Hand-over after the visit to a spraying contractor

The customer sprays rice, maize and orchards for hire. He runs his own fleet and pays for every repair. He wants a battery-powered crop-spraying quadcopter with a 70 litre tank. With the other contractors in his group we would build 4,000 a year.

What he needs:
- Payload 70 kg. Empty mass with batteries 54 kg.
- One charge must see a full tank sprayed out, in a flight of 6 minutes. His field chargers serve 48 V packs, and the draw at full take-off weight should be 18 kW.
- For gusts and pull-ups, 540 N of lift at each rotor for a few seconds.
- Fine drops at 10 L/min. For orchards 25 L/min, where coarser drops will do. Drop size must be adjustable in flight, apart from the flow.
- His take-off mat is 3.5 m square. On the road the machine stands in a trailer bay 1.6 m by 1.6 m and 1.0 m high.
- One person readies it for the road without tools. No battery may weigh more than 8 kg.
- It flies by satellite position, follows the ground, sees obstacles ahead and gives the pilot a picture, at dusk too.
- It lives in rain, dust and crop chemicals, is hosed down daily, and lands hard on rough ground. Count on 3 g.
- Blades, pumps and tank are what he breaks or wears out. His own people must change them at the field's edge with hand tools.

Price: he will pay about €15,000 with one set of batteries, so our works cost should stay near €7,000. He accepts some extra weight before he accepts expensive spares.

Processes and suppliers are open.

## Design

## What 70 kg of liquid asks of four rotors

At 54 kg empty the machine takes off at 124 kg. My own mass estimate comes to about 62 kg, so I size for 132 kg, or 324 N a rotor in hover.

The mat limits the rotors. With 1,524 mm propellers the span over the turning blades is about 3.13 m, and neighbouring discs clear each other by about 70 mm. Rotors of 1.71 m would fill the mat and save about a tenth of the hover power. They would also lengthen each arm beyond its joint from 508 to about 640 mm, and raise the joint's bending moment by a quarter. I keep 1,524 mm.

One disc has 1.82 m². Ideal hover power is 324^1.5 / √(2 × 1.2 × 1.82) = 2.8 kW, or about 4.6 kW from the battery at 60% overall efficiency.

## Batteries inside the tank

Packs on top of the frame would be easy to reach, but would raise the centre of gravity and the height. Packs at one end would upset the balance as the tank empties. I put two packs back to back in a well through the middle of the tank, so the liquid drains evenly around them. Each has 13 cells, 48 V and 20 Ah, and weighs about 6.9 kg. They plug downward into sockets on the frame, and two turn buttons hold both.

The tank is rotationally moulded HDPE with 3 mm walls. At 4,000 a year a blow mould of this size, with a deep well, is hard to pay back.

## A frame of two castings and two beams

Two A356 bays, gravity die-cast, hold the arm sockets, busbars and boards. Two extruded 30 × 62 mm beams join them and carry the cables between. A welded frame would need separate boxes for the electronics. Casting asks for 1° of draft, and for machining only in the sockets, cuffs and holes. A 4 mm roof at each side ties the arm socket to the end walls, so the arm's moment doesn't hang on the deck's screws.

## Arms that fold without breaking a power lead

Detachable arms would need a 100 A connector at each joint, in chemical spray. Folding arms keep their leads whole. The front arms fold back by 158° and the rear ones forward by 132°. Folded, the machine is about 1.35 m each way over the blades, and 0.93 m high at the antennas.

The hinge pin leans 10° outward. That carries a folded front motor about 165 mm higher than an upright pin would. Without the lean, the housing under it would swing into the tank.

Peak lift gives 540 N × 0.80 m = 432 N m at the socket's mouth. A 50 × 2 mm tube has a section modulus of 3,480 mm³, so the stress is 124 MPa, low for 7075-T6. Carbon tubes would save about 1.3 kg in all. The cost aim decides for aluminium.

At the joint the moment is 540 × 0.508 = 274 N m. A lever with a wedge groove draws two broad flanges together, and an eccentric pivot takes up its play. The stresses in these castings and the pivot, and their fatigue, have yet to be worked out. A sprung button locks the lever. Disc springs brake the hinge with 5.6 N m, against 2.8 N m from a folded arm's weight.

## Direct drive and moulded blades

Hover needs about 4.2 kW at the shaft and 1,590 rpm, which is 25 N m. The outrunner gives 26 N m continuously and 40 N m at peak, so I need no gearbox to seal and service. In hover that leaves only 4% over an estimate, so the larger motors below must give more continuous torque too. Two 6004 bearings carry the shaft. Their load of 324 N is small against a rating above 9 kN.

Carbon blades would be stiffer and lighter, but blades are among the parts the customer breaks. I mould them in PA6-GF30. A root 13 mm thick is too much for one shot, so a spar is moulded first and the skin over it. A blade of 0.40 kg with its centre 0.30 m out pulls 6.5 kN at 2,230 rpm, the most that the check below asks of the motor. That is 42 MPa in its 10 mm bolt, in double shear. The plastic eye governs: it bears 6,500 / (10 × 13) = 50 MPa, and its creep and fatigue must be calculated and tested before release. One bolt and one locknut change a blade. The nut also sets the friction of the blade's fold.

Each controller sits on its arm near the motor, which keeps the three phase leads short. Its die-cast lid is the heat sink.

## Drops set by speed, not pressure

With plain nozzles, drop size follows pressure and therefore flow. Two spinning discs of 68 mm under the rear arms separate the two. At 16,000 rpm the rim runs at 57 m/s. Throwing off 6.2 L/min takes 0.103 kg/s × 57 m/s × 0.034 m = 0.2 N m, which is the motor's rating.

Two centrifugal pumps hang under the sump, always primed, and give 15 L/min each. At 9,000 rpm each takes an estimated 110 W, or 0.12 N m, and its motor gives 0.13 N m continuously. Their shared manifold only plugs onto the tank. Two bent stays carry the weight. The filter comes out with the drain plug; together they are 60 mm high and the bowl ends 146 mm above the ground, so the machine stays on its legs for this. Legs 100 mm shorter would leave 46 mm, and call for blocks.

## What is bought, and how the volume shapes the rest

Stators, magnet rings, bearings, cells, battery managers, small motors, radars, camera, antennas and flight computer are bought. Housings, feet and the nose cover are injection moulded, with draft. Beams, rails, saddles and motor mounts are sawn from extrusions, so their profiles run along one direction. The motor bases are die-cast.

## Wires and hoses

Two 16 mm² leads and a CAN pair run inside each arm through rubber bungs, with slack at the fold. Hoses of 10 mm bore and the atomiser cables are tied beneath the rear arms. Pumps, atomisers and sensors plug into six sealed sockets at the tail.

## Building it and taking it apart

The beams are bonded and screwed into the bays, then sockets, busbars and boards go in. The tank is built up with pumps and landing frame and hung on four studs. Arms, motors and controllers follow, then decks, nose, propellers and batteries. In service, with the batteries out, the tank, pumps and landing frame come off as one after four nuts, four plugs and two hoses.

## Check against the brief

- **70 litres, 70 kg:** to be tested. I estimate the tank at about 70 litres when full to the brim, with nothing to spare. If it holds less, its wings must grow.
- **54 kg empty:** missed. My estimate is 62 kg; aluminium tubes and glass-filled blades are part of the excess. Carbon tubes would save only 1.3 kg and cost more to replace, so I ask the buyer whether he accepts 62 kg plus what the larger motors below will add.
- **18 kW at take-off:** missed. 4 × 4.6 kW plus 1.1 kW for spraying is about 19.5 kW. At 124 kg it would be 18 kW. Rotors of 1.71 m would save about 2 kW but need longer arms and stronger motors; I ask him whether 19.5 kW will do, plus about 0.2 kW for each kilogram that the new motors add.
- **48 V:** met, with 13 × 3.7 V = 48 V. I ask him whether his chargers stop at 54.6 V, which 13 full cells need.
- **Full tank in 6 minutes:** met by calculation, at 11.7 L/min. The draw falls as the tank empties and averages about 13 kW, or 1.3 of 1.92 kWh. Hovering with a full tank would drain the packs in under 6 minutes.
- **540 N a rotor:** missed, by my estimate. The blades twist by about 2° and would need about 2,130 rpm. At the motor's 2,000 rpm I expect 540 × (2,000/2,130)² = 476 N. The torque for 540 N, 25 × 540/324 = 42 N m, is also just above the motor's peak. As these are estimates, a larger motor must have a tenth more lift in hand, which takes 46 N m at 2,130 × √1.1 = 2,230 rpm; its weight and current have to be worked out.
- **Fine drops at 10 L/min:** met for the flow, as the discs hold full speed up to 12.4 L/min. The drops themselves are to be tested.
- **Drop size apart from flow:** met, by the speed of the discs.
- **25 L/min:** to be tested. The pumps are sized for 30 L/min, and the discs slow down.
- **Mat and trailer bay:** met, 3.13 m open and about 1.35 × 1.35 × 0.93 m folded.
- **One person, no tools; batteries under 8 kg:** met for folding, as the latches work by hand and an arm turns with (5.6 + 2.8) / 0.508 = 17 N at its motor. Met for the batteries, 6.9 kg each. Without them the machine still weighs about 48 kg, too much for one person to lift, so I ask him how it gets into the trailer.
- **Positioning, ground following, obstacles and picture at dusk:** to be tested. Satellite antennas, two radars, camera and searchlight are fitted.
- **Rain, dust, chemicals, washing and 3 g landings:** to be tested. The pumps hang 133 mm above the ground; on legs 100 mm shorter it would be 33 mm, too little for stones and stubble. At 3 g each foot takes 971 N, 228 mm outside the leg hoop's stud, and the liquid presses on each end of the rails with 515 N, 157 mm outside it. That bends the hoop with 971 × 0.228 − 515 × 0.157 = 140 N m, or about 155 MPa beside the stud's holes in the 32 × 2 mm tube, where 6061-T6 yields at about 240 MPa. A landing on two feet would double the feet's load: 1,942 × 0.228 − 515 × 0.157 = 362 N m, or about 400 MPa, which bends the tube. The hoops must therefore be made of 7075-T6, bent soft and then hardened, which yields at about 500 MPa. The test must include this landing.
- **Field repair:** met for blades, pumps and tank, though the frame has to be propped up while the tank and legs are off. Two padded trestles, 0.5 m high, are to come with the machine for this. With the batteries out, two people lift the frame, about 40 kg, up and forward off the tank and lay its inner arm tubes in the trestles' forks. A gap of 30 mm in each fork clears the hoses and cables under the rear tubes, and the atomisers hang about 0.3 m below them. Arm tubes are bonded, so a bent tube is a workshop job.
- **Cost:** not costed. Aluminium tubes, moulded blades, extrusions and the rotationally moulded tank serve it, but all parts and labour must be priced against the €7,000 before release.

One trade-off remains: folded front motors lie over the fillers, so the tank is filled with the arms open.

The larger motors, the stronger hoops and the trestles aren't in the model that follows yet. I won't release it without them, nor before the buyer has answered.

design.py (build123d, millimetres) builds the pieces and their assembly, and ends with product, the parts list, where each made piece names the folder of its shop programs. Its other words: bodies: what moves as one, the first standing still; joins: how the copies of a body hold; joints: a tree, each at 0 in the pose drawn; stops: copies that meet at the end of a range; order: each copy with the way it comes from, and how far; show: about six seconds of the product at work; carries: the load of its use; yearly: how many are made in a year; spec: the ratings, loads, sizes and flows of such a product; drives: what moves each axis; tools: tool points with their payload; balances: it walks, flies, swims or balances; harnesses: wires and cables with their ends, holds and runs, cut to length. Part 1 of 5:

FILE: design.py
"""Crop-spraying quadcopter with a 70 litre tank, folding arms and two rotary atomisers. The nose points to -y."""

from collections import namedtuple
from functools import cache
from math import atan2, copysign, cos, degrees, hypot, radians, sin, sqrt, tan

from build123d import *


X, Y, Z = Vector(1, 0, 0), Vector(0, 1, 0), Vector(0, 0, 1)
SIDES = (1, -1)
CUT = Mode.SUBTRACT
PITCH = {3: 0.5, 4: 0.7, 5: 0.8, 6: 1, 8: 1.25, 10: 1.5, 12: 1.75, 16: 1.5, 36: 2}

# A drilled hole from its mouth inward. A tapped one has the major diameter, and is blind or through.
Drilled = namedtuple("Drilled", "at along d depth tap", defaults=(None,))


def slope(angle):
    return tan(radians(angle))


def polar(radius, angle, *height):
    return (radius * cos(radians(angle)), radius * sin(radians(angle)), *height)


def corners(x, y):
    return [(sx * x, sy * y) for sx in SIDES for sy in SIDES]


def symmetric(half):
    """The points of a right half, followed by their images on the left."""
    return half + [(-x, y) for x, y in reversed(half)]


def outline(points, radius=0):
    """A closed polygon with rounded corners."""
    clockwise = sum(a[0] * b[1] - a[1] * b[0] for a, b in zip(points, points[1:] + points[:1])) < 0
    with BuildSketch() as sketch:
        Polygon(*(points[::-1] if clockwise else points), align=None)
        if radius:
            fillet(sketch.vertices(), radius)
    return sketch.sketch


def rounded(half):
    """A symmetric polygon from the corners of its right half, each with its own radius."""
    with BuildSketch() as sketch:
        add(outline(symmetric([(x, y) for x, y, _ in half])))
        for x, y, radius in half:
            fillet([corner for corner in sketch.vertices() if hypot(abs(corner.X) - x, corner.Y - y) < 0.01], radius)
    return sketch.sketch


def drawn_in(sketch, inset):
    with BuildSketch() as smaller:
        add(sketch)
        if inset:
            offset(amount=-inset)
    return smaller.sketch


def oblong(width, height, radius=0, centre=(0, 0)):
    return outline([(centre[0] + x, centre[1] + y) for x, y in symmetric([(width / 2, -height / 2), (width / 2, height / 2)])], radius)


def hexagon(flats):
    return outline([polar(flats / sqrt(3), 60 * k) for k in range(6)])


def pad(sketch, start, end, plane=Plane.XY, draft=0, mode=Mode.ADD):
    """Extrudes a sketch between two heights over a plane; with draft it narrows toward the end."""
    if not draft:
        extrude(plane.offset(start) * sketch, abs(end - start), dir=plane.z_dir * (end - start), mode=mode)
        return
    taper = Solid.extrude_taper(sketch.face(), (0, 0, abs(end - start)), draft)
    add(plane.offset(start) * (taper if end > start else taper.mirror(Plane.XY)), mode=mode)


def block(x, y, z, mode=Mode.ADD):
    """A box between two values on each axis."""
    add(Solid.make_box(*(abs(b - a) for a, b in (x, y, z)), Plane((min(x), min(y), min(z)))), mode=mode)


def tub(width, height, radius, start, end, inset, centre=(0, 0), plane=Plane.XY, mode=Mode.ADD):
    """A rounded rectangle that is drawn in by inset on every side between two heights."""
    sections = [oblong(width, height, radius, centre), oblong(width - 2 * inset, height - 2 * inset, radius and max(radius - inset, 0.3), centre)]
    add(Solid.make_loft([plane.offset(z) * section.wire() for z, section in zip((start, end), sections)], ruled=True), mode=mode)


def basin(width, height, radius, start, end, inset, centre, floor_radius, mode=Mode.ADD):
    """A tub whose floor, at its end, is rounded."""
    with BuildPart() as form:
        tub(width, height, radius, start, end, inset, centre)
        fillet(form.edges().group_by(Axis.Z)[-1 if end > start else 0], floor_radius)
    add(form.part, mode=mode)


def turned(profile, at=(0, 0, 0), along=Z, radius=0, mode=Mode.ADD):
    """Revolves a profile of (radius, height) about an axis."""
    add(Plane(at, z_dir=along) * Solid.revolve((Plane.XZ * outline(profile, radius)).face(), 360, Axis.Z), mode=mode)


def post(at, along, d, length, draft=0, mode=Mode.ADD):
    """A round post that narrows toward its end by the draft."""
    turned([(0, 0), (d / 2, 0), (d / 2 - length * slope(draft), length), (0, length)], at, along, mode=mode)


def ring(bore, outside, start, end, at=(0, 0, 0), along=Z, mode=Mode.ADD):
    turned([(bore / 2, start), (outside / 2, start), (outside / 2, end), (bore / 2, end)], at, along, mode=mode)


def drill(holes, pointed=False):
    if holes:
        add([Solid.make_cylinder(h.d / 2, h.depth, Plane(h.at, z_dir=h.along)) for h in holes], mode=CUT)
    for h in holes if pointed else ():
        turned([(0, h.depth), (h.d / 2, h.depth), (0, h.depth + 0.3 * h.d)], h.at, h.along, mode=CUT)


def pillow(sections, radius):
    """The convex body through polygons in space, grown by a radius all round."""
    sides = [[a[k - 1], a[k], b[k], b[k - 1]] for a, b in zip(sections, sections[1:]) for k in range(len(a))]
    core = Solid(Shell([Face(Wire.make_polygon(points)) for points in [sections[0], *sides, sections[-1]]]))
    return core.clean().offset_3d(None, radius)


def mirrored(piece):
    with BuildPart() as image:
        mirror(piece, Plane.XZ)
    return image.part


# ---------------------------------------------------------------- Centre frame
# Two cast bays on two beams. The bays are alike but for their ports; they are drawn for the tail, and turned half round for the nose.

PLATE, BAY_H = 3, 66
FLOOR_Z = 474
BAY_Z = FLOOR_Z + PLATE
DECK_Z = BAY_Z + BAY_H
DECK_TOP = DECK_Z + PLATE
BAY_START, BAY_END, BAY_HALF, BAY_CORNER = 146, 314, 123, 18
FRAME_PARTING, FRAME_DRAFT, ROOM_INSET, ROOM_DRAFT = BAY_H / 2, 1, 3.7, 1
BEAM_X, BEAM_Z, BEAM_W, BEAM_H, BEAM_R, BEAM_WEB, BEAM_CHORD = 130, 32, 30, 62, 8, 2.5, 5
BEAM_IN, BEAM_OUT = BEAM_X - BEAM_W / 2, BEAM_X + BEAM_W / 2
CUFF_START, CUFF_WALL, CUFF_PLAY, CUFF_WINDOW, FRAME_STOCK = 96, 4, 0.1, (22, 48, 5), 1  # each end of a beam is bonded into a cuff
ROOT_AT, ARM_SWEEP, ARM_RISE = (145, 224), 41, 3
ROOT_L, ROOT_W, ROOT_SHOULDER, ROOT_SCREW = 80, 78, 5, 68
ROOT_PROFILE = [(32.6, -4), (32.6, 2), (30.4, 9), (28.8, ROOT_L - ROOT_SHOULDER - 1.5), (27.6, ROOT_L - ROOT_SHOULDER)]  # radius, and place from the tube's end
TUBE_D, TUBE_WALL, SOCKET_D, CABLE_WAY = 50, 2, 50.2, 44
SOCKET_CORED = SOCKET_D / 2 - 1.2
SOCKET_CORE = [(0, -8), (CABLE_WAY / 2, -8), (CABLE_WAY / 2, FRAME_STOCK), (SOCKET_CORED, FRAME_STOCK), (SOCKET_CORED, ROOT_L - ROOT_SHOULDER), (0, ROOT_L - ROOT_SHOULDER)]
SOCKET_FLAT = 31  # from the tube's axis to the seat of a cross screw
ROOF_T, HATCH_HALF, HATCH_R = 4, 104, 10  # each side of a bay is roofed, which ties its arm socket to the cuff and the end walls
HAUNCH_AT, HAUNCH = 22, (84, 6, 72)  # a flat cone thickens the floor toward each socket: place along the arm; diameter, height and taper
MAST_Y, MAST_SCREW = 140, 31
CUFF_SCREW, LUG_OFFSET = (BEAM_X, MAST_Y - MAST_SCREW), 5
LUG_CORNERS = [(0, -11, 4), (12, -6, 6), (12, 6, 6), (0, 11, 4)]  # a lug for a deck screw, out from the wall and along it
CRADLE_SCREW, CRADLE_HANGER, CRADLE_SHELF = 38, 54, BEAM_IN - CUFF_WALL - 2
HOOP_Y, HOOP_BOLTS, STUD_BOSS = 262, (-86, 86), 7  # the legs hang on screws that stand in the floor as studs
BOARD_Y, BOARD_W, BOARD_D, BOARD_R, BOARD_T, BOARD_LIFT = 280, 148, 56, 2, 1.6, 7.4
BOARD_SCREWS = corners(69, 23) + [(0, 0)]
GROMMET_X, GROMMET_Z, GROMMET_D, PORT_WALL = 90, 40, 25, 3.4
PANEL_X, PANEL_THREAD, PANEL_FRONT, PANEL_BACK = {"sensor": 42, "pump": 68, "atomiser": 94}, 16, 5, 10  # sockets in the tail
BAY_PORTS = {"nose": [(GROMMET_X, GROMMET_D)], "tail": [(side * x, PANEL_THREAD + 0.2) for side in SIDES for x in PANEL_X.values()]}
DOCK_TOP, DOCK_W, DOCK_D, TONGUE_W, TONGUE_Z = 43, 90, 36, 36, 7  # battery socket, above the floor
DOCK_SCREWS, DOCK_WALL = [(x, 25) for x in (-34, 34)], 4.5
DOCK_WINDOW = (48, 34, 5.5, 23)  # width, height, corner and middle
BUSBAR_W, BUSBAR_D, BUSBAR_T = 70, 36, 5
BUSBARS = {"plus": (186, 35), "minus": (226, 17)}  # place along the frame and height above the floor
BUSBAR_SCREWS, BUSBAR_STUD = [(-8, 0), (8, 0)], (26, 9)
NOSE_EARS = [(x, -214) for x in (-102, 102)]
CLAMP_AT = (87, -264)
BRACKET_SCREWS = [(-95, -290), (-95, -305)]
FLOOR_HOLE = (95, 298)  # takes the radar bracket's lower screw at the nose, and drains the bay at the tail
NOSE_DRAIN = (-FLOOR_HOLE[0], FLOOR_HOLE[1])
CLINCH = {4: (5.4, 7.9), 5: (6.4, 8.7)}  # hole and outside of the self-clinching nuts
NUT_WAY = 11  # clears such a nut where it stands over a bay's roof
GASKET_T, GASKET_SHUT = 2, 1.4  # foam gaskets, free and between their stops
DECK_PORT = (0, -292, 56, 26)  # cable way up to the flight computer
BAY_RIM = BAY_H - GASKET_SHUT
LUG_T, FUSE_BODY = 1.2, (11, 40, 11)  # ring terminal under a screw's head; start, end and size of a fuse on it


def by_root(along, across):
    """A place in plan, measured from the inner face of the right rear arm root."""
    return tuple(a + b + c for a, b, c in zip(ROOT_AT, polar(along, ARM_SWEEP), polar(across, ARM_SWEEP + 90)))


def both_sides(points):
    return [(side * x, y) for side in SIDES for x, y in points]


BAY_CORNERS = [(BEAM_OUT + CUFF_WALL, 163, 10), (*by_root(ROOT_SHOULDER, -ROOT_W / 2), 7), (*by_root(ROOT_SHOULDER, ROOT_W / 2), 7), (BAY_HALF, BAY_END, BAY_CORNER)]
DECK_LUGS = [Pos(a[0] + share * (b[0] - a[0]), a[1] + share * (b[1] - a[1])) * Rot(0, 0, degrees(atan2(a[0] - b[0], b[1] - a[1])))
             for a, b, share in ((*BAY_CORNERS[:2], 0.48), (*BAY_CORNERS[2:], 0.42))]
DECK_SCREWS = both_sides([tuple((lug * Pos(LUG_OFFSET, 0)).position)[:2] for lug in DECK_LUGS])
DECK_NUTS = NOSE_EARS + both_sides([CLAMP_AT]) + BRACKET_SCREWS
MAST_NUTS = both_sides([(BEAM_X, -MAST_Y - MAST_SCREW)])


def bay_plan():
    return rounded([(BEAM_OUT + CUFF_WALL, BAY_START, 7)] + BAY_CORNERS)


@cache
def frame_plan():
    """A bay with its two cuffs, and the lugs for the deck's screws."""
    inside = BEAM_IN - CUFF_WALL
    half = [(inside, BAY_START, 4), (inside, CUFF_START, 3), (BEAM_OUT + CUFF_WALL, CUFF_START, 3)]
    for start, lug, end in zip(BAY_CORNERS[::2], DECK_LUGS, BAY_CORNERS[1::2]):
        half += [start, *((*tuple((lug * Pos(x, y)).position)[:2], radius) for x, y, radius in LUG_CORNERS), end]
    return rounded(half)


def deck_plate():
    with BuildSketch() as plate:
        add(drawn_in(frame_plan(), 0.5))
        with Locations(DECK_SCREWS + both_sides([CUFF_SCREW])):
            Circle(5.5 / 2, mode=CUT)
    return plate.sketch


def make_tail_deck():
    with BuildPart() as deck:
        pad(deck_plate(), 0, PLATE)
    return deck.part


def deck_port(grown=0):
    x, y, width, depth = DECK_PORT
    return oblong(width + 2 * grown, depth + 2 * grown, 10 + grown, (x, y))


def make_nose_deck():
    with BuildPart() as deck:
        pad(deck_plate().rotate(Axis.Z, 180), 0, PLATE)
        pad(deck_port(), 0, PLATE, mode=CUT)
        drill([Drilled((x, y, 0), Z, CLINCH[d][0], PLATE) for d, nuts in ((4, DECK_NUTS), (5, MAST_NUTS)) for x, y in nuts])
    return deck.part


def make_deck_grommet():
    with BuildPart() as grommet:
        pad(deck_port(), 0, PLATE)
        for start in (-1.5, PLATE):
            pad(deck_port(2), start, start + 1.5)
        pad(deck_port(-1.5), -1.5, PLATE + 1.5, mode=CUT)
    return grommet.part


def beam_section():
    with BuildSketch() as section:
        RectangleRounded(BEAM_W, BEAM_H, BEAM_R)
        RectangleRounded(BEAM_W - 2 * BEAM_WEB, BEAM_H - 2 * BEAM_CHORD, 4, mode=CUT)
    return section.sketch


BEAM_TAPS = [Drilled((0, side * CUFF_SCREW[1], up * BEAM_H / 2), -up * Z, 5, BEAM_CHORD, "through") for up in SIDES for side in SIDES]
BEAM_TAPS += [Drilled((0, y, BEAM_H / 2), -Z, 5, BEAM_CHORD, "through") for y in (-CRADLE_SCREW, 0, CRADLE_SCREW)]


def make_side_beam():
    """A hollow section that carries the cables between the bays."""
    with BuildPart() as beam:
        pad(beam_section(), -BAY_START, BAY_START, Plane.XZ)
        drill(BEAM_TAPS)
    return beam.part


def root_place(sx, sy, z=BAY_Z):
    return Pos(sx * ROOT_AT[0], sy * ROOT_AT[1], z + FRAME_PARTING) * Rot(0, 0, degrees(atan2(sy * sin(radians(ARM_SWEEP)), sx * cos(radians(ARM_SWEEP)))))


def port_place(x, z=BAY_Z):
    """The middle of the end wall at a port, square to its inner face."""
    lean = slope(ROOM_DRAFT)
    return Location(Plane((x, BAY_END - ROOM_INSET - (BAY_RIM - GROMMET_Z) * lean + PORT_WALL / 2, z + GROMMET_Z), z_dir=(0, 1, -lean)))


ROOT_TO_ARM = Pos(ROOT_L / 2, 0, 0) * Rot(0, -ARM_RISE, 0) * Pos(ROOT_SHOULDER - ROOT_L / 2, 0, 0)
ARM_SEATS = [Plane(root_place(side, 1, 0) * ROOT_TO_ARM) for side in SIDES]
ROOT_TAPS = [Drilled(seat.from_local_coords((ROOT_SCREW - ROOT_SHOULDER, way * SOCKET_FLAT, 0)), -way * seat.y_dir, 5, 7, "through") for seat in ARM_SEATS for way in SIDES]
FRAME_HOLES = ROOT_TAPS + [Drilled((x, y, BAY_H), -Z, 5, 11, "blind") for x, y in DECK_SCREWS]
FRAME_HOLES += [Drilled((x, BOARD_Y + y, BOARD_LIFT), -Z, 3, 7.2, "blind") for x, y in BOARD_SCREWS]
FRAME_HOLES += [Drilled((x, HOOP_Y, STUD_BOSS), -Z, 6, STUD_BOSS + PLATE, "through") for x in HOOP_BOLTS]
FRAME_HOLES += [Drilled((x, y, z), way, 5.5, CUFF_WALL + 1) for x, y in both_sides([CUFF_SCREW]) for z, way in ((-PLATE, Z), (BAY_H, -Z))]
GROMMET_SEAT = Plane(port_place(GROMMET_X, 0)).offset(2.5)
CORED_PORTS = {"nose": [], "tail": [Drilled((x, BAY_END, GROMMET_Z), -Y, d, 5) for x, d in BAY_PORTS["tail"]]}
BAY_HOLES = {"nose": FRAME_HOLES + [Drilled(GROMMET_SEAT.origin, -GROMMET_SEAT.z_dir, GROMMET_D, 5), Drilled((*FLOOR_HOLE, -PLATE), Z, 4, 7.2, "blind"),
                                    Drilled((*NOSE_DRAIN, -PLATE), Z, 3, PLATE)],
             "tail": FRAME_HOLES + [Drilled((*FLOOR_HOLE, -PLATE), Z, 3, PLATE)]}


def cuff_bore(side, grown=CUFF_PLAY):
    return oblong(BEAM_W + 2 * grown, BEAM_H + 2 * grown, BEAM_R + grown, (side * BEAM_X, BEAM_Z))


def bay_room():
    hatch = oblong(2 * HATCH_HALF, BAY_END - BAY_START - 2 * ROOM_INSET + 1, HATCH_R, (0, (BAY_START + BAY_END) / 2))
    with BuildPart() as walled:
        pad(drawn_in(bay_plan(), ROOM_INSET), BAY_RIM, 0, draft=ROOM_DRAFT)
    with BuildPart() as room:
        split(walled.part, Plane.XY.offset(BAY_RIM - ROOF_T), Keep.BOTTOM)
        fillet(room.faces().filter_by(Plane.XY).edges(), 2)
        with BuildPart():
            add(walled.part)
            pad(hatch, BAY_RIM, FRAME_PARTING, draft=ROOM_DRAFT, mode=Mode.INTERSECT)
        for x, y in both_sides([by_root(HAUNCH_AT, 0)]):
            post((x, y, 0), Z, *HAUNCH, CUT)
    return room.part


@cache
def frame_casting(bay):
    """A tub with two round sockets for the arms; z = 0 is the top of its floor."""
    stock, mouth = FRAME_STOCK, ROOT_L - ROOT_SHOULDER
    with BuildPart() as frame:
        for end in (-PLATE, BAY_H):
            with BuildPart() as half:
                pad(frame_plan(), FRAME_PARTING, end)
                draft(half.faces().sort_by(Axis.Z)[1:-1], Plane((0, 0, FRAME_PARTING), z_dir=Z * (end - FRAME_PARTING)), FRAME_DRAFT)
        fillet(frame.faces().sort_by(Axis.Z)[0].edges(), 2)
        block((-BAY_END, BAY_END), (BAY_START - 1, BAY_END), (BAY_RIM, BAY_H), CUT)
        for side, seat in zip(SIDES, ARM_SEATS):
            turned([(0, ROOT_PROFILE[0][1]), *ROOT_PROFILE, (0, mouth)], seat.origin, seat.x_dir)
            with BuildSketch(mode=Mode.PRIVATE) as brace:
                SlotArc(Edge.make_line(*((side * x, y) for x, y in (DECK_SCREWS[1], by_root(46, 20)))), 4)
            for way in SIDES:
                pad(brace.sketch, FRAME_PARTING, FRAME_PARTING + way * 17, draft=1.5)
        for tap in ROOT_TAPS:
            post(tap.at + tap.along * 6, -tap.along, 13, 6, 5)
        block((-DOCK_W / 2, DOCK_W / 2), (BAY_START, BAY_START + 2), (2, DOCK_TOP))
        add(bay_room(), mode=CUT)
        for x, z in DOCK_SCREWS:
            pad(outline([(BAY_START + y, height) for y, height in ((1, 0), (DOCK_WALL + 0.6, 0), (DOCK_WALL, z - 4), (DOCK_WALL, z + 4), (1, z + 6))]), x - 4, x + 4, Plane.YZ)
            drill([Drilled((x, BAY_START, z), Y, 4.5, DOCK_WALL)])
        for x, y in BOARD_SCREWS:
            post((x, BOARD_Y + y, 0), Z, 7.4, BOARD_LIFT, 3)
        for x in HOOP_BOLTS:
            post((x, HOOP_Y, 0), Z, 14, STUD_BOSS, 4)
            post((x, HOOP_Y, STUD_BOSS), -Z, 4.7, STUD_BOSS + PLATE, 3, CUT)
        for x, y in DECK_SCREWS:
            post((x, y, BAY_RIM), Z, 9, GASKET_SHUT)
        if bay == "nose":
            post((*FLOOR_HOLE, 0), Z, 8.4, 8, 3)
            for x, y in NOSE_EARS + MAST_NUTS:
                post((-x, -y, BAY_RIM), -Z, NUT_WAY, ROOF_T + 1, 3, CUT)
        for side, seat in zip(SIDES, ARM_SEATS):
            turned(SOCKET_CORE, seat.origin, seat.x_dir, mode=CUT)
            pad(cuff_bore(side, -stock), -CUFF_START, stock - BAY_START, Plane.XZ, ROOM_DRAFT, CUT)
            pad(oblong(*CUFF_WINDOW, (side * BEAM_X, BEAM_Z)), 1 - BAY_START, -BAY_START - 6, Plane.XZ, 3, CUT)
        pad(oblong(*DOCK_WINDOW[:3], (0, DOCK_WINDOW[3])), -BAY_START, -BAY_START - 6, Plane.XZ, 3, CUT)
        for x, d in BAY_PORTS[bay]:
            port = Plane(port_place(x, 0))
            post(port.offset(PORT_WALL / 2).origin, port.z_dir, d + 5.5, 2, -20, CUT)
        if bay == "nose":
            post(GROMMET_SEAT.offset(-0.3).origin, -GROMMET_SEAT.z_dir, GROMMET_D - 2, 2, -20)  # the web that is drilled out is cast as thick as the wall
        drill(CORED_PORTS[bay])
    return frame.part


def end_frame(bay):
    with BuildPart() as frame:
        add(frame_casting(bay))
        for side, seat in zip(SIDES, ARM_SEATS):
            post(seat.origin, seat.x_dir, SOCKET_D, ROOT_L, mode=CUT)
            pad(cuff_bore(side), -CUFF_START, -BAY_START, Plane.XZ, mode=CUT)
        drill(BAY_HOLES[bay])
    return frame.part


def make_nose_frame():
    return end_frame("nose")


def make_tail_frame():
    return end_frame("tail")


def make_tray_gasket():
    with BuildPart() as gasket:
        pad(bay_plan(), 0, GASKET_T)
        pad(drawn_in(bay_plan(), 4.5), 0, GASKET_T, mode=CUT)
    return gasket.part


def panel_socket():
    """An M12 flange socket with its seal; z = 0 is the middle of the wall."""
    with BuildPart() as socket:
        pad(hexagon(18), PORT_WALL / 2, PANEL_FRONT)
        post((0, 0, -PANEL_BACK), Z, PANEL_THREAD, PANEL_BACK + PANEL_FRONT)
    return socket.part


def make_panel_nut():
    with BuildPart() as nut:
        pad(hexagon(19), 0, 3)
        post((0, 0, 0), Z, PANEL_THREAD, 3, mode=CUT)
    return nut.part


def make_power_socket():
    return panel_socket()


def make_sensor_socket():
    return panel_socket()


def tap_fuse():
    """A sealed holder whose tab lies under a busbar's screw, so that no wire is ahead of the fuse."""
    start, end, size = FUSE_BODY
    with BuildPart() as fuse:
        pad(oblong(start + 10, 10, 4, (start / 2, 0)), 0, LUG_T)
        pad(oblong(end - start, size, 2, ((start + end) / 2, 0)), -size / 2, size / 2)
        drill([Drilled((0, 0, 0), Z, 5.3, LUG_T)])
    return fuse.part


def make_nose_fuse():
    return tap_fuse()


def make_tail_fuse():
    return tap_fuse()


def make_battery_socket():
    """Its stepped tongue reaches through the bay's wall and carries one pole on each step."""
    with BuildPart() as socket:
        pad(oblong(DOCK_W, DOCK_D, 3, (0, BAY_START - DOCK_D / 2)), 2, DOCK_TOP)
        pad(oblong(PLUG_W + 0.4, PLUG_D + 0.4, 3, (0, PLUG_Y)), DOCK_TOP, DOCK_TOP - PLUG_L - 1, mode=CUT)
        for y, z in BUSBARS.values():
            block((-TONGUE_W / 2, TONGUE_W / 2), (BAY_START, y + BUSBAR_D / 2), (TONGUE_Z, z))
        drill(DOCK_TAPS)
    return socket.part


DOCK_TAPS = [Drilled((x, BAY_START, z), -Y, 4, 8, "blind") for x, z in DOCK_SCREWS]
DOCK_TAPS += [Drilled((x, y, z), -Z, 5, 8.5, "blind") for y, z in BUSBARS.values() for x, _ in BUSBAR_SCREWS]
BUSBAR_TAPS = [Drilled((x, y, BUSBAR_T), -Z, 5, BUSBAR_T, "through") for x, y in corners(*BUSBAR_STUD)]


def make_busbar():
    with BuildPart() as bar:
        pad(oblong(BUSBAR_W, BUSBAR_D, 4), 0, BUSBAR_T)
        drill([Drilled((x, y, 0), Z, 5.5, BUSBAR_T) for x, y in BUSBAR_SCREWS] + BUSBAR_TAPS)
    return bar.part


def bare_board(width, depth, screws, holes=()):
    with BuildPart() as board:
        pad(oblong(width, depth, BOARD_R), 0, BOARD_T)
        drill([Drilled((*at, 0), Z, d, BOARD_T) for at, d in [*((at, 3.2) for at in screws), *holes]])
    return board.part


def make_distribution_board():
    return bare_board(BOARD_W, BOARD_D, BOARD_SCREWS)


def make_payload_board():
    return bare_board(BOARD_W, BOARD_D, BOARD_SCREWS)


def make_grommet(bore=10, hole=GROMMET_D, wall=PORT_WALL):
    seat, lip, gap = hole / 2, hole / 2 + 2.5, wall / 2
    with BuildPart() as grommet:
        turned([(bore / 2, -gap - 2), (lip, -gap - 2), (lip, -gap), (seat, -gap), (seat, gap), (lip, gap), (lip, gap + 2), (bore / 2, gap + 2)])
    return grommet.part


# ---------------------------------------------------------------- Batteries
# Heights count from the underside of a pack's head, which rests on the cradle and the socket.

PACK_Z = BAY_Z + DOCK_TOP
PACK_W, PACK_D, PACK_R, PACK_Y, PACK_SEAM, PACK_TOP, PACK_WALL = 210, 139, 12, 71.5, 34, 96, 2.5
PACK_BROW, PACK_LEDGE, LEDGE_R = 20, 62, 57  # the crown slopes toward the other pack, and steps down at two corners for the turn buttons
CASE_W, CASE_D, CASE_Y, CASE_H = 170, 100, 56, 257
PLUG_W, PLUG_D, PLUG_Y, PLUG_L = 56, 16, 126, 22
PACK_SCREWS = [(x, PACK_Y + 4 + y) for x, y in corners(92, 48)]
RECESS_W, RECESS_D, RECESS_FLOOR, HANDLE_SPAN = 116, 66, 66, 92
CELLS, CELL_T, CELL_W, CELL_H = 13, 11.6, 86, 235
CELL_POLE = CELLS // 2 * CELL_T
CELL_TAPS = [Drilled((side * CELL_POLE, CASE_Y, PACK_WALL), -Z, 5, 10, "blind") for side in SIDES]
MANAGER_TOP, MANAGER_LUG, PACK_PAD = RECESS_FLOOR - 8, 4, (80, 60, 8)
CRADLE_WALL, CRADLE_SKIRT, CRADLE_LEAD = 3, 38, 0.6
BEAM_ABOVE = BEAM_Z + BEAM_H / 2 - DOCK_TOP
BUTTON_D, BUTTON_THROW, BUTTON_HUB = 50, 27, 5.7
CATCH_D, CATCH_STROKE, CATCH_SEAT, BUTTON_CATCH = 5, 6, 10, 20  # pin, stroke and seat of the index plungers, and their place on a turn button
KEYPAD, PACK_VENT = (50, 12, 19), (40, PACK_Y - 18)  # width, depth and place from the pack's middle; place of the vent
PACK_RIM = PACK_SEAM - GASKET_SHUT


def make_battery_case():
    wall = PACK_WALL
    with BuildPart() as case:
        tub(PACK_W, PACK_D, PACK_R, PACK_RIM, 0, 0.6, (0, PACK_Y))
        basin(CASE_W, CASE_D, 10, 0, -CASE_H, 2.6, (0, CASE_Y), 1.5 * wall)
        fillet(case.faces().filter_by(Plane.XY).sort_by(Axis.Z)[1].inner_wires()[0].edges(), wall / 2)
        basin(PACK_W - 2 * wall, PACK_D - 2 * wall, PACK_R - wall, PACK_RIM, wall, 0.6, (0, PACK_Y), wall / 2, CUT)
        basin(CASE_W - 2 * wall, CASE_D - 2 * wall, 10 - wall, wall, wall - CASE_H, 2.6, (0, CASE_Y), wall / 2, CUT)
        pad(oblong(PLUG_W + 0.4, PLUG_D + 0.4, 3, (0, PLUG_Y)), 0, wall, mode=CUT)
        for x, y in PACK_SCREWS:
            post((x, y, wall), Z, 8.4, PACK_SEAM - wall, 0.8)
            post((x, y, PACK_SEAM), -Z, 2.9, 16, 0.5, CUT)
            post((x, y, 0), Z, 4.4, 15.5, 0.6, CUT)
    return case.part


def make_battery_gasket():
    with BuildPart() as gasket:
        pad(oblong(PACK_W, PACK_D, PACK_R), 0, GASKET_T)
        pad(oblong(PACK_W - 8, PACK_D - 8, 8), 0, GASKET_T, mode=CUT)
    return gasket.part


@cache
def lid_form(inset):
    """The lid's outer body, drawn in by inset."""
    rows = [(PACK_SEAM, 0), (PACK_TOP - PACK_R - PACK_BROW, 0), (PACK_TOP - PACK_R, PACK_BROW)]
    sections = []
    for z, brow in rows:
        x, y = (size / 2 - PACK_R - (z - PACK_SEAM) * slope(2) for size in (PACK_W, PACK_D))
        sections.append([(u, PACK_Y + v, z) for u, v in symmetric([(x, brow - y), (x, y)])])
    with BuildPart() as form:
        add(pillow(sections, PACK_R - inset))
        split(bisect_by=Plane.XY.offset(PACK_SEAM))
        with BuildPart(mode=CUT) as hollows:
            pad(oblong(RECESS_W + 2 * inset, RECESS_D + 2 * inset, 14 + inset, (0, PACK_Y)), PACK_TOP, RECESS_FLOOR - inset, draft=3)
            for side in SIDES:
                post((side * BEAM_X, 0, PACK_LEDGE - inset), Z, 2 * (LEDGE_R + inset), PACK_TOP, -3)
            fillet(hollows.edges().filter_by_position(Axis.Z, 0, max(RECESS_FLOOR, PACK_LEDGE) + 1), 1.5 + inset)
        fillet(form.edges(Select.NEW), PACK_WALL + 1.2 - inset)
    return form.part


def make_battery_lid():
    # Its screws are set in sealant, which isn't drawn
    wall = PACK_WALL
    with BuildPart() as lid:
        add(lid_form(0))
        with BuildPart(mode=CUT):
            add(lid_form(wall))
            for x, y in PACK_SCREWS:
                post((x, y, PACK_SEAM), Z, 12, PACK_TOP, -1, CUT)
        for x, y in PACK_SCREWS:
            post((x, y, PACK_SEAM + wall), Z, 8, PACK_TOP, -1, CUT)
        drill([Drilled((x, y, PACK_SEAM), Z, 3.9, wall) for x, y in PACK_SCREWS])
        drill([Drilled((side * HANDLE_SPAN / 2, PACK_Y, RECESS_FLOOR), -Z, 3.9, wall) for side in SIDES] + [Drilled((*PACK_VENT, RECESS_FLOOR), -Z, 8, wall)])
        pad(keypad(0.3), RECESS_FLOOR, RECESS_FLOOR - wall, mode=CUT)
    return lid.part


def keypad(grown=0, middle=PACK_Y):
    width, depth, y = KEYPAD
    return oblong(width + 2 * grown, depth + 2 * grown, 3 + grown, (0, middle + y))


def make_battery_vent():
    with BuildPart() as vent:
        post((0, 0, 0), Z, 14, 0.5)
    return vent.part


def make_battery_handle():
    height = PACK_TOP - RECESS_FLOOR
    with BuildPart() as handle:
        tub(HANDLE_SPAN + 16, 22, 8, height - 4, height, 0.5)
        for side in SIDES:
            post((side * HANDLE_SPAN / 2, 0, height - 4), -Z, 10, height - 4, 1)
            post((side * HANDLE_SPAN / 2, 0, 0), Z, 2.9, 14.5, 0.5, CUT)
            post((side * HANDLE_SPAN / 2, 0, height), -Z, 4.4, height - 17, 1, CUT)
            tub(HANDLE_SPAN, 2.6, 0, height - 4, height - 9, 0.2, (0, side * 9))
    return handle.part


def make_cell_stack():
    floor = PACK_WALL - CASE_H
    with BuildPart() as stack:
        for k in range(CELLS):
            pad(oblong(CELL_T, CELL_W, 2, ((k - CELLS // 2) * CELL_T, CASE_Y)), floor, floor + CELL_H)
        for side in SIDES:
            pad(oblong(10, 30, 0, (side * CELL_POLE, CASE_Y)), floor + CELL_H, PACK_WALL)
        drill(CELL_TAPS)
    return stack.part


def make_battery_manager():
    """Its keypad, with the power button and four lamps for the charge, reaches through the lid beside the handle."""
    keys = PACK_Y + KEYPAD[2]
    with BuildPart() as unit:
        pad(keypad(), MANAGER_TOP, RECESS_FLOOR + 0.5)
        for x, d, height in [(-17, 9, 1.5)] + [(7 * k - 3, 3, 1) for k in range(4)]:
            post((x, keys, RECESS_FLOOR), Z, d, height)
        pad(oblong(160, 126, 4, (0, PACK_Y + 2)), PACK_WALL, MANAGER_TOP)
        pad(oblong(PLUG_W, PLUG_D, 3, (0, PLUG_Y)), PACK_WALL, -PLUG_L)
        chamfer(unit.edges().group_by(Axis.Z)[0], 1)
        for tap in CELL_TAPS:
            drill([Drilled(tap.at, Z, 5.5, MANAGER_LUG), Drilled(Z * MANAGER_LUG + tap.at, Z, 12, MANAGER_TOP)])
    return unit.part


def make_battery_pad():
    """Cushions the cells; the one under the lid seals round the keypad."""
    with BuildPart() as foam:
        pad(oblong(*PACK_PAD[:2], 5), 0, PACK_PAD[2])
        pad(keypad(middle=0), 0, PACK_PAD[2], mode=CUT)
    return foam.part


def make_battery_cradle():
    """Hangs between the side beams, guides both packs and carries the posts of their turn buttons."""
    wall, shelf, reach = CRADLE_WALL, CRADLE_SHELF, CASE_Y + CASE_D / 2 + 3.5
    with BuildPart() as cradle:
        block((-shelf, shelf), (-reach, reach), (-wall, 0))
        tub(CASE_W + 7, 2 * reach, 12, -wall, -CRADLE_SKIRT, 0.4)
        tub(CASE_W + 1, 2 * reach - 2 * wall, 10, -wall, -CRADLE_SKIRT, -0.4, mode=CUT)
        for side in SIDES:
            pad(oblong(CASE_W + 1, CASE_D + 1, 10, (0, side * CASE_Y)), 0, -wall, mode=CUT)
        chamfer(cradle.faces().sort_by(Axis.Z)[-1].inner_wires().edges(), CRADLE_LEAD)
        for side in SIDES:
            hanger = [(shelf, 0), (shelf + 2, BEAM_ABOVE), (BEAM_OUT, BEAM_ABOVE), (BEAM_OUT, BEAM_ABOVE + wall), (shelf + 2 - wall, BEAM_ABOVE + wall), (shelf - wall, 0)]
            pad(outline([(side * x, z) for x, z in hanger]), -CRADLE_HANGER, CRADLE_HANGER, Plane.XZ)
            post((side * BEAM_X, 0, BEAM_ABOVE), Z, 14.5, PACK_LEDGE - BEAM_ABOVE, 1)
            post((side * BEAM_X, 0, BEAM_ABOVE), Z, 6.9, PACK_LEDGE - BEAM_ABOVE, 0.55, CUT)
        for at in corners(BEAM_X, BUTTON_CATCH):
            post((*at, PACK_LEDGE), -Z, 11, PACK_LEDGE - BEAM_ABOVE, -0.8)
            post((*at, PACK_LEDGE), -Z, CATCH_D + 0.3, PACK_LEDGE - BEAM_ABOVE, -0.55, CUT)
        drill([Drilled((x, y, BEAM_ABOVE), Z, 5.5, wall) for x, y in corners(BEAM_X, CRADLE_SCREW)])
    return cradle.part


BUTTON_TAP = [Drilled((0, BUTTON_CATCH, CATCH_SEAT), -Z, 10, CATCH_SEAT, "through")]


def make_turn_button(holes=BUTTON_TAP):
    """Lies over both packs. Its index plunger drops into a post of the cradle when it is shut, and when it is open."""
    with BuildPart() as button:
        post((-BUTTON_THROW, 0, 0), Z, BUTTON_D, 4, 3)
        tub(34, 2 * BUTTON_CATCH + 20, 10, 0, 4, 0.2, (-7, 0))
        post((0, 0, 0), Z, 15, BUTTON_HUB, 1)
        tub(38, 3.6, 1.7, 4, 18, 0.5, (-BUTTON_THROW, 0))
        tub(3.6, 38, 1.7, 4, 18, 0.5, (-BUTTON_THROW, 0))
        post((0, BUTTON_CATCH, 0), Z, 17.4, CATCH_SEAT, 1)
        post((0, BUTTON_CATCH, CATCH_SEAT), -Z, 8.4, CATCH_SEAT, 0.6, CUT)
        drill([Drilled((0, 0, 0), Z, 6.25, BUTTON_HUB)] + holes)
    return button.part


# ---------------------------------------------------------------- Nose, radar and masts

NOSE_WALL, NOSE_R = 2.4, 7
NOSE_RIM, NOSE_CHIN = GASKET_SHUT, -36  # heights count from the top of the deck
NOSE_STEP = (-BAY_END - 4, -BAY_END - 10)
NOSE_HALF, NOSE_TIP, NOSE_LEAN = 55, -404, 2
NOSE_PLAN = [(NOSE_HALF, NOSE_TIP, 11), (NOSE_HALF + 1, -250, 4), (101, -250, 12), (86, -190, 50), (42, -145, 60)]  # an arrow with a round back, at the height of the chin
NOSE_SUMMIT, NOSE_ARCH, NOSE_CAMBER = (110, 118), 1380, 330  # highest place of the top's arc, and its radii along and across
NOSE_WINDOW = (76, 26, 4, -14)  # width, height, corner and middle
NOSE_FRONT = Plane((0, NOSE_TIP + (NOSE_WINDOW[3] - NOSE_CHIN) * slope(NOSE_LEAN), NOSE_WINDOW[3]), X, (0, -1, slope(NOSE_LEAN)))
COMPUTER_W, COMPUTER_D, COMPUTER_H, COMPUTER_Y, DAMPER_H = 68, 84, 24, -212, 6
COAX_Y, COAX_Z = -242, 16
COAX_NOTCHES = [Pos(side * 67, -174, NOSE_RIM) * Rot(0, 0, -side * 46) for side in SIDES]  # open at the rim, so the cover lifts off the leads
CLAMP_W, CLAMP_D, CLAMP_H = 58, 28, 32


@cache
def nose_form(inset):
    """The cover's outer body, drawn in by inset."""
    y, z = NOSE_SUMMIT
    with BuildPart() as form:
        pad(drawn_in(rounded(NOSE_PLAN), inset), NOSE_CHIN, z + 1, draft=NOSE_LEAN)
        with BuildSketch(Plane.XZ.offset(-y)):
            with Locations((0, z - NOSE_CAMBER)):
                Circle(NOSE_CAMBER - inset)
            Rectangle(240, 240, mode=Mode.INTERSECT)
        revolve(axis=Axis((0, y, z - NOSE_ARCH), X), revolution_arc=40, mode=Mode.INTERSECT)
        fillet(form.faces().sort_by(Axis.Z)[-1].edges(), NOSE_R - inset)
    return form.part


def under_nose():
    """Side view of all that lies below the cover's stepped rim."""
    return outline([(0, NOSE_RIM), (NOSE_STEP[0], NOSE_RIM), (NOSE_STEP[1], NOSE_CHIN), (-600, NOSE_CHIN), (-600, -200), (0, -200)])


def nose_feet():
    """Two screwed ears at the back, and two lugs under the clamps."""
    with BuildSketch() as feet:
        for x, y in NOSE_EARS:
            add(oblong(28, 15, 6, (x - copysign(7, x), y)))
        for side in SIDES:
            add(oblong(16, 16, 2, (side * (NOSE_HALF + 6), CLAMP_AT[1])))
        with Locations(NOSE_EARS):
            Circle(4.5 / 2, mode=CUT)
    return feet.sketch


def coax_notches():
    with BuildPart() as notches:
        for place in COAX_NOTCHES:
            tub(7, 8, 0, 0, 5.5, 0.6, plane=Plane(place))
    return notches.solids()


def make_nose_cover():
    with BuildPart() as cover:
        add(nose_form(0))
        pad(nose_feet(), NOSE_RIM, NOSE_RIM + 3)
        add(nose_form(NOSE_WALL), mode=CUT)
        pad(under_nose(), -200, 200, Plane.YZ, mode=CUT)
        with Locations(NOSE_EARS):
            ring(4.5, 10, 0, NOSE_RIM)
        pad(oblong(*NOSE_WINDOW[:3], (0, NOSE_WINDOW[3])), 390, 410, Plane.XZ, mode=CUT)
        add(coax_notches(), mode=CUT)
    return cover.part


def make_nose_gasket():
    """Keeps rain off the deck's cable way; the chin stays open and drains."""
    with BuildPart() as gasket:
        with BuildSketch():
            add(drawn_in(rounded(NOSE_PLAN), 1.3))
            add(drawn_in(rounded(NOSE_PLAN), 8), mode=CUT)
            add(oblong(200, 200, 0, (0, -BAY_END - 99)), mode=CUT)
        extrude(amount=GASKET_T)
    return gasket.part


def make_chin_plate():
    with BuildPart() as plate:
        pad(oblong(2 * NOSE_HALF + 1, 80, 10), 0, 1.5)
    return plate.part


def make_status_lamp():
    """A dark lens that fills the cover's window; its flange is bonded behind the wall."""
    width, height, corner, _ = NOSE_WINDOW
    with BuildPart() as lamp:
        pad(oblong(width - 0.6, height - 0.8, corner), -0.4, -NOSE_WALL - 0.1)
        pad(oblong(width + 8, height + 7, corner), -NOSE_WALL - 0.1, -12)
    return lamp.part


def make_cover_clamp():
    """A hood that is screwed to the deck; its inner wall presses on a lug of the nose cover."""
    wall = NOSE_WALL
    with BuildPart() as clamp:
        tub(CLAMP_W, CLAMP_D, 9, 0, CLAMP_H, 1.5)
        fillet(clamp.edges().group_by(Axis.Z)[-1], 4)
        tub(CLAMP_W - 2 * wall, CLAMP_D - 2 * wall, 9 - wall, 0, CLAMP_H - wall, 1.5, mode=CUT)
        post((0, 0, CLAMP_H - 1), -Z, 14.5, CLAMP_H - 1, 1)
        post((0, 0, CLAMP_H), -Z, 10, CLAMP_H - 3, 1, CUT)
        drill([Drilled((0, 0, 0), Z, 4.5, 3)])
        block((-CLAMP_W, -15), (-8.5, 8.5), (0, NOSE_RIM + 3), CUT)
    return clamp.part


def make_flight_computer():
    with BuildPart() as computer:
        pad(oblong(COMPUTER_W, COMPUTER_D, 6), 0, COMPUTER_H)
        for k in range(-4, 5):
            pad(oblong(3, COMPUTER_D - 14, 0, (6 * k, 0)), COMPUTER_H, COMPUTER_H - 3, mode=CUT)
    return computer.part


def make_gel_damper():
    with BuildPart() as damper:
        post((0, 0, 0), Z, 14, DAMPER_H)
    return damper.part


# The radar group is drawn with z along the radome, y up and the front toward -x.
RADAR_AT = (-73, -385, 436)
RADOME_D, RADOME_L, RADAR_WALL = 100, 208, 2.5
HOUSING_W, HOUSING_H, HOUSING_R, HOUSING_Y, HOUSING_L = 112, 122, 22, -7, 68
RADAR_SCREWS = [(x, HOUSING_Y + y) for x, y in corners(42, 48)]
WINDOW_D, WINDOW_Z, WINDOWS = 30, -34, {"camera": 5, "lamp": -34}
RADAR_PORT = (26, 20, 24)  # cable way through the bracket
HOUSING_PORT, NOTCH_LEAN = (20, 12, 11), 0.6  # place, width and depth of the cable notch in the housing's top, and the lean of its sides
MODULE_SCREWS = {"radar": [(0, -26), (0, 26)], "camera": [(-32, -2), (-32, 12)], "lamp": [(-32, -31), (-23, -38)], "terrain": [(19, -30), (31, -26)]}
BRACKET_T, BRACKET_FLANGE, BRACKET_BACK, RADOME_FLANGE = 4, 32, 104, 4
# Front, back and height of the bends to the strap on the deck and to the one under the floor
BRACKET_BENDS = [(-15, 50, DECK_TOP - RADAR_AT[2]), (64, BRACKET_BACK, FLOOR_Z - BRACKET_T - RADAR_AT[2])]


def housing_outline():
    return oblong(HOUSING_W, HOUSING_H, HOUSING_R, (0, HOUSING_Y))


def bracket_face(unrolled=0):
    """The upright leaf of the radar bracket, up to its bends or a length past their start."""
    (front, back, deck), (start, end, floor) = BRACKET_BENDS
    neck, brace = deck - BRACKET_T + unrolled, floor - BRACKET_T + unrolled
    with BuildSketch() as face:
        add(housing_outline())
        add(outline([(front, 0), (back, 0), (back, neck), (front, neck)]))
        add(outline([(back, -46), (end, 18), (end, brace), (start, brace), (start, 24), (back, 24)]))
        with Locations(RADAR_SCREWS):
            Circle(3.9 / 2, mode=CUT)
        with Locations([at for pair in MODULE_SCREWS.values() for at in pair]):
            Circle(3.4 / 2, mode=CUT)
        with Locations(RADAR_PORT[:2]):
            Circle(RADAR_PORT[2] / 2, mode=CUT)
    return face.sketch


def bracket_straps():
    """The leaves that lie on the deck and under the floor; y counts from the upright leaf."""
    (front, back, _), (start, end, _) = BRACKET_BENDS
    bend, edge = BRACKET_T, BRACKET_FLANGE
    upper = [(front, bend), (back, bend), (back, 13), (end, 13), (end, edge), (front, edge)]
    lower = [(start, bend), (end, bend), (end, edge), (start, edge)]
    straps = []
    for points, screws in ((upper, BRACKET_SCREWS), (lower, [(-FLOOR_HOLE[0], -FLOOR_HOLE[1])])):
        with BuildSketch() as strap:
            add(outline(points))
            fillet(strap.vertices().filter_by_position(Axis.Y, bend + 1, edge + 1), 3)
            with Locations([(y - RADAR_AT[1], RADAR_AT[0] - x) for x, y in screws]):
                Circle(4.5 / 2, mode=CUT)
        straps.append(strap.sketch)
    return straps


def make_radar_bracket():
    t = BRACKET_T
    with BuildPart() as bracket:
        pad(bracket_face(), 0, t)
        for (front, back, height), strap in zip(BRACKET_BENDS, bracket_straps()):
            revolve(Plane.XZ.offset(t - height) * oblong(back - front, t, 0, ((front + back) / 2, t / 2)), Axis((0, height - t, -t), -X), 90)
            pad(strap, 0, t, Plane((0, height, 0), X, Y))
    return bracket.part


def make_bracket_grommet():
    return make_grommet(RADAR_PORT[2] - 4, RADAR_PORT[2], BRACKET_T)


def make_radome():
    r, wall = RADOME_D / 2, RADAR_WALL
    with BuildPart() as radome:
        turned([(0, 0), (r + 1, 0), (r - 0.9, RADOME_L - 12), (r - 1.7, RADOME_L - 12), (r - 1.9, RADOME_L), (0, RADOME_L)])
        fillet(radome.edges().sort_by(Axis.Z)[-1], 3)
        tub(HOUSING_W, HOUSING_H, HOUSING_R, 0, RADOME_FLANGE, 0.1, (0, HOUSING_Y))
        post((0, 0, 0), Z, RADOME_D + 2 - 2 * wall, RADOME_L - wall, 0.7, CUT)
        drill([Drilled((x, y, 0), Z, 3.9, RADOME_FLANGE) for x, y in RADAR_SCREWS])
    return radome.part


def make_camera_housing():
    # Its rim and the cable's notch are closed with sealant, which isn't drawn
    wall, front = RADAR_WALL, -HOUSING_W / 2
    with BuildPart() as housing:
        tub(HOUSING_W, HOUSING_H, HOUSING_R, 0, -HOUSING_L, 1.2, (0, HOUSING_Y))
        fillet(housing.edges().group_by(Axis.Z)[0], 4)
        for y in WINDOWS.values():
            post((front + 3, y, WINDOW_Z), -X, WINDOW_D + 8, 5, 10)
        tub(HOUSING_W - 2 * wall, HOUSING_H - 2 * wall, HOUSING_R - wall, 0, wall - HOUSING_L, 1.2, (0, HOUSING_Y), mode=CUT)
        for x, y in RADAR_SCREWS:
            post((x, y, wall - HOUSING_L), Z, 9.6, HOUSING_L - wall, 0.6)
            post((x, y, -HOUSING_L), Z, 5.4, HOUSING_L - 17, 0.6, CUT)
            post((x, y, 0), -Z, 2.9, 14, 0.5, CUT)
        for y in WINDOWS.values():
            drill([Drilled((front - 2, y, WINDOW_Z), X, WINDOW_D + 0.3, 2), Drilled((front, y, WINDOW_Z), X, WINDOW_D - 4, 6)])
        tub(HOUSING_PORT[1], 12, 0, 0, -HOUSING_PORT[2], NOTCH_LEAN, (HOUSING_PORT[0], HOUSING_Y + HOUSING_H / 2), mode=CUT)
    return housing.part


def make_window_pane():
    with BuildPart() as pane:
        post((0, 0, 0), Z, WINDOW_D, 2)
    return pane.part


def module_taps(name, way):
    return [Drilled((x, y, 0), way, 3, 7, "blind") for x, y in MODULE_SCREWS[name]]


def make_front_radar():
    with BuildPart() as radar:
        pad(oblong(22, 78, 5), 0, RADOME_L - 18)
        drill(module_taps("radar", Z))
    return radar.part


def optical_module(name):
    with BuildPart() as module:
        pad(oblong(27, 27, 3, (-31, WINDOWS[name])), 0, WINDOW_Z - 15)
        post((-44, WINDOWS[name], WINDOW_Z), -X, 22, 7)
        drill(module_taps(name, -Z))
    return module.part


def make_pilot_camera():
    return optical_module("camera")


def make_searchlight():
    return optical_module("lamp")


def make_terrain_radar():
    with BuildPart() as radar:
        pad(oblong(26, 42, 3, (23, -40)), 0, -56)
        drill(module_taps("terrain", -Z))
    return radar.part


MAST_W, MAST_R, MAST_WALL, MAST_TOP, MAST_TAPER = 38, 14, 2.4, 236, 5.5
MAST_LEDGE, MAST_SHOULDER, MAST_SPIGOT = 14, 80, 35
KNUCKLE_Z, KNUCKLE_FACE = 24, 23.5
ANTENNA_D, ANTENNA_L, ANTENNA_STUD = 24, 48, 12
LIMITER = (5.3, 8, 4)  # bore, outside and length of the steel sleeves that carry the frame's screws through a mast's foot
MAST_ROOM, MAST_STEP, MAST_DRAFT = MAST_SPIGOT - 4, 130, 1.1
DIPOLE, DIPOLE_Z = (2.4, 7, 46), 68  # radio antenna in each mast, and its height over the ledge
MAST_WALL_INSIDE = Pos(MAST_ROOM / 2, 0, MAST_LEDGE) * Rot(0, -degrees(atan2(MAST_DRAFT, MAST_STEP - MAST_LEDGE)), 0)

MAST_FOOT_HOLES = [Drilled((0, side * KNUCKLE_FACE, KNUCKLE_Z), -side * Y, 4.4, 7) for side in SIDES] + [Drilled((-22, 0, 8.5), X, 9, 12)]
MAST_HOLES = [Drilled((0, side * MAST_SPIGOT / 2, KNUCKLE_Z), -side * Y, 4.3, 5) for side in SIDES]


def make_mast_foot(holes=MAST_FOOT_HOLES):
    with BuildPart() as foot:
        tub(42, 2 * MAST_SCREW + 16, 12, 0, 4, 0.2)
        tub(41.5, 41.5, MAST_R + 2, 0, MAST_SHOULDER, 0.8)
        for side in SIDES:
            post((0, side * 16, KNUCKLE_Z), side * Y, 30, KNUCKLE_FACE - 16, 6)
            turned([(5, 0), (11.5, 0), (11.3, 2.5), (5.2, 2.5)], (0, side * KNUCKLE_FACE, KNUCKLE_Z), -side * Y, mode=CUT)
        tub(MAST_SPIGOT + 0.2, MAST_SPIGOT + 0.2, MAST_R - 1.4, MAST_SHOULDER, MAST_LEDGE, 0.6, mode=CUT)
        tub(31, 31, MAST_R - 3, MAST_LEDGE, 0, -0.3, mode=CUT)
        drill([Drilled((0, side * MAST_SCREW, 0), Z, LIMITER[1] - 0.06, 4) for side in SIDES] + holes)
    return foot.part


def make_mast(holes=MAST_HOLES):
    upper = MAST_ROOM - 2 * MAST_DRAFT
    with BuildPart() as mast:
        tub(MAST_W, MAST_W, MAST_R, MAST_SHOULDER, MAST_TOP, MAST_TAPER)
        tub(MAST_SPIGOT, MAST_SPIGOT, MAST_R - 1.5, MAST_SHOULDER, MAST_LEDGE, 0.6)
        tub(MAST_ROOM, MAST_ROOM, MAST_R - 3, MAST_LEDGE, MAST_STEP, MAST_DRAFT, mode=CUT)
        tub(upper, upper, MAST_R - 3 - MAST_DRAFT, MAST_STEP, MAST_TOP - MAST_WALL, 3.3, mode=CUT)
        drill([Drilled((0, 0, MAST_TOP), -Z, ANTENNA_STUD + 0.2, MAST_WALL)] + holes)
    return mast.part


def make_compression_limiter():
    return plain_ring(*LIMITER)


def make_radio_antenna():
    thickness, width, length = DIPOLE
    with BuildPart() as dipole:
        block((-thickness, 0), (-width / 2, width / 2), (0, length))
    return dipole.part


def make_rtk_antenna():
    with BuildPart() as antenna:
        post((0, 0, 0), Z, ANTENNA_D + 1, ANTENNA_L, 1)
        fillet(antenna.edges().sort_by(Axis.Z)[-1], 6)
        post((0, 0, 0), -Z, ANTENNA_STUD, 8)
    return antenna.part


# ---------------------------------------------------------------- Folding arms
# x runs outward along the tube. A right-hand hinge has its pin toward +y and its latch toward -y.

HINGE_AT, ARM_LENGTH, TUBE_OVERHANG = 367, 875, 45
OUTER_REACH = ARM_LENGTH - HINGE_AT
HINGE_L, HINGE_R, HINGE_SHOULDER, CROSS_SCREW_AT = 75, 30, 15, 62
SOCKET_RINGS = (33, 41, 49)
FLANGE_R, FLANGE_T, WEDGE = 36, 7, 10
PIVOT_Y, PIVOT_CANT, PIN_D, EYE_R = 43, 10, 10, 11
FOLD_FRONT, FOLD_REAR, STOP_AT = 158, 132, 11
LUGS = {-1: (19.75, 27.5), 1: (9, 17)}  # faces of the fixed and the moving lugs along the pin
LUG_STOCK, CAST_DRAFT = 0.4, 1.5
BUSH_D, BUSH_FLANGE = 12, 1
DISC_SPRING = (20, 10.2, 0.8, 1.35)  # DIN 2093 B 20: outside, bore, thickness and free height
PIVOT = Pos(0, PIVOT_Y, 0) * Rot(0, PIVOT_CANT, 0)
LATCH_R, LATCH_EYE, LATCH_W, LATCH_OPEN = 41, 7.5, 29, 100
LEVER_FACE, LEVER_TOP, LEVER_CORNER = 44, 45, 26
LATCH_EAR, SEAT_DEPTH, GROOVE_R, LIP_R, FLANGE_FLAT = (15, 25), 0.5, FLANGE_R + 3.1, HINGE_R + 2.4, 33
RELIEF_D, RELIEF_Y, RELIEF_Z, RELIEF_DEPTH = 20, (-3, 22), -38.7, 16  # a cut through the moving flange, square to the pin, clears the lever's eye
SNAP_AT, SNAP_D, SNAP_BODY, SNAP_STROKE = (-7.5, 10, 38), 8, (10, 11), 5  # the sprung button under the lever's tongue
WEDGE_STOCK, WEDGE_FILLET, GROOVE_FILLET, WEDGE_PLAY = 1, 2.5, 4, 0.02  # the wedge faces are milled, and kept free of paint
ECCENTRIC_D, ECCENTRIC_THROW, ECCENTRIC_FLATS, ECCENTRIC_HEAD = 10, 1, 13, 4
ECCENTRIC_L = 2 * LATCH_EAR[0] + SEAT_DEPTH
ECCENTRIC_SEAT = (-LATCH_EAR[0] - SEAT_DEPTH, 0, ECCENTRIC_THROW - LATCH_R)  # in the middle of its range, so it sets the wedge both ways
ESC_X, ESC_SLOT = -172, (56, 26, -42)  # the controller's middle from the motor; length, width and place of its cable slot
SLOT_COLLAR = 2  # the tray lines the edge of the tube's slot
TWIST_SCREW = -52
HOLDER_AT, HOLDER_W, HOLDER_REACH, HOLDER_DROOP = 228, 26, 118, 8


def tube_holes(*places):
    """The tips of the sockets' cross screws pin a tube here."""
    return [Drilled((x, side * TUBE_D / 2, 0), -side * Y, 5.2, TUBE_WALL + 1) for x in places for side in SIDES]


INNER_TUBE = (0, HINGE_AT - HINGE_SHOULDER)
OUTER_TUBE = (HINGE_SHOULDER, OUTER_REACH + TUBE_OVERHANG - 0.5)
INNER_TUBE_HOLES = tube_holes(ROOT_SCREW - ROOT_SHOULDER, HINGE_AT - CROSS_SCREW_AT)
OUTER_TUBE_HOLES = tube_holes(CROSS_SCREW_AT, OUTER_REACH + TWIST_SCREW)
TUBE_SLOT_X = OUTER_REACH + ESC_X + ESC_SLOT[2]
TUBE_SLOT = (ESC_SLOT[0] + 2 * SLOT_COLLAR, ESC_SLOT[1] + 2 * SLOT_COLLAR, 10 + SLOT_COLLAR)


def make_inner_tube():
    with BuildPart() as tube:
        ring(TUBE_D - 2 * TUBE_WALL, TUBE_D, *INNER_TUBE, along=X)
        drill(INNER_TUBE_HOLES)
    return tube.part


def make_outer_tube():
    with BuildPart() as tube:
        ring(TUBE_D - 2 * TUBE_WALL, TUBE_D, *OUTER_TUBE, along=X)
        pad(oblong(*TUBE_SLOT, (TUBE_SLOT_X, 0)), 0, TUBE_D, mode=CUT)
        drill(OUTER_TUBE_HOLES)
    return tube.part


BUNGS, BUNG_D, BUNG_T, BUNG_BORE = (-315, 150), TUBE_D - 2 * TUBE_WALL + 1, 10, 14  # places from the hinge, and sizes


def make_tube_bung():
    """Grips the wires, and keeps spray out of the bay and the controller while the arm is folded."""
    # The gaps between the wires are filled with sealant, which isn't drawn
    return plain_ring(BUNG_BORE, BUNG_D, BUNG_T)


def make_end_bung():
    """Shuts the tube under the motor, and with it the controller's cable slot."""
    with BuildPart() as bung:
        post((0, 0, 0), Z, BUNG_D, BUNG_T)
    return bung.part


def drafted_slab(middle, half, reach=70):
    """Section of a slab that is thickest on the parting plane y = 0 and thins both ways."""
    thin = half - reach * slope(CAST_DRAFT)
    return outline([(middle + x, y) for x, y in symmetric([(thin, -reach), (half, 0), (thin, reach)])])


def stop_slope(fold):
    """All fixed halves are alike; the moving half's stop sets how far an arm folds."""
    return slope(90 + FOLD_FRONT / 2 - fold)


@cache
def hinge_lugs(side, fold):
    """The two cast lugs and the fold stop of one half, about the pin."""
    inner, outer = LUGS[side]
    back = polar(EYE_R, 28)
    with BuildPart() as lugs:
        with BuildSketch():
            Circle(EYE_R)
            add(outline([(-side * 6, -PIVOT_Y), (-side * 6, 0), (side * back[0], back[1]), (side * 35, -PIVOT_Y)]))
        extrude(amount=HINGE_R + 5, both=True)
        flare = (PIVOT_Y + EYE_R) * slope(CAST_DRAFT)
        rows = [(-PIVOT_Y, inner - LUG_STOCK - flare), (EYE_R + 1, inner - LUG_STOCK), (EYE_R + 1, outer + LUG_STOCK), (-PIVOT_Y, outer + LUG_STOCK + flare)]
        pad(outline(rows) + outline([(y, -z) for y, z in rows]), -HINGE_L, HINGE_L, Plane.YZ, mode=Mode.INTERSECT)
    with BuildPart() as stop:
        loft([Plane.XZ.offset(17) * oblong(26, 9, 2, (side * (STOP_AT + 8.5), 0)), Plane.XZ.offset(-17) * oblong(7, 7, 1, (side * STOP_AT, 0))])
        pad(outline([(0, 0), (side * 40, 40 * stop_slope(fold)), (side * 40, 40), (0, 40)]), -10, 10, mode=CUT)
    return [lugs.part, stop.part]
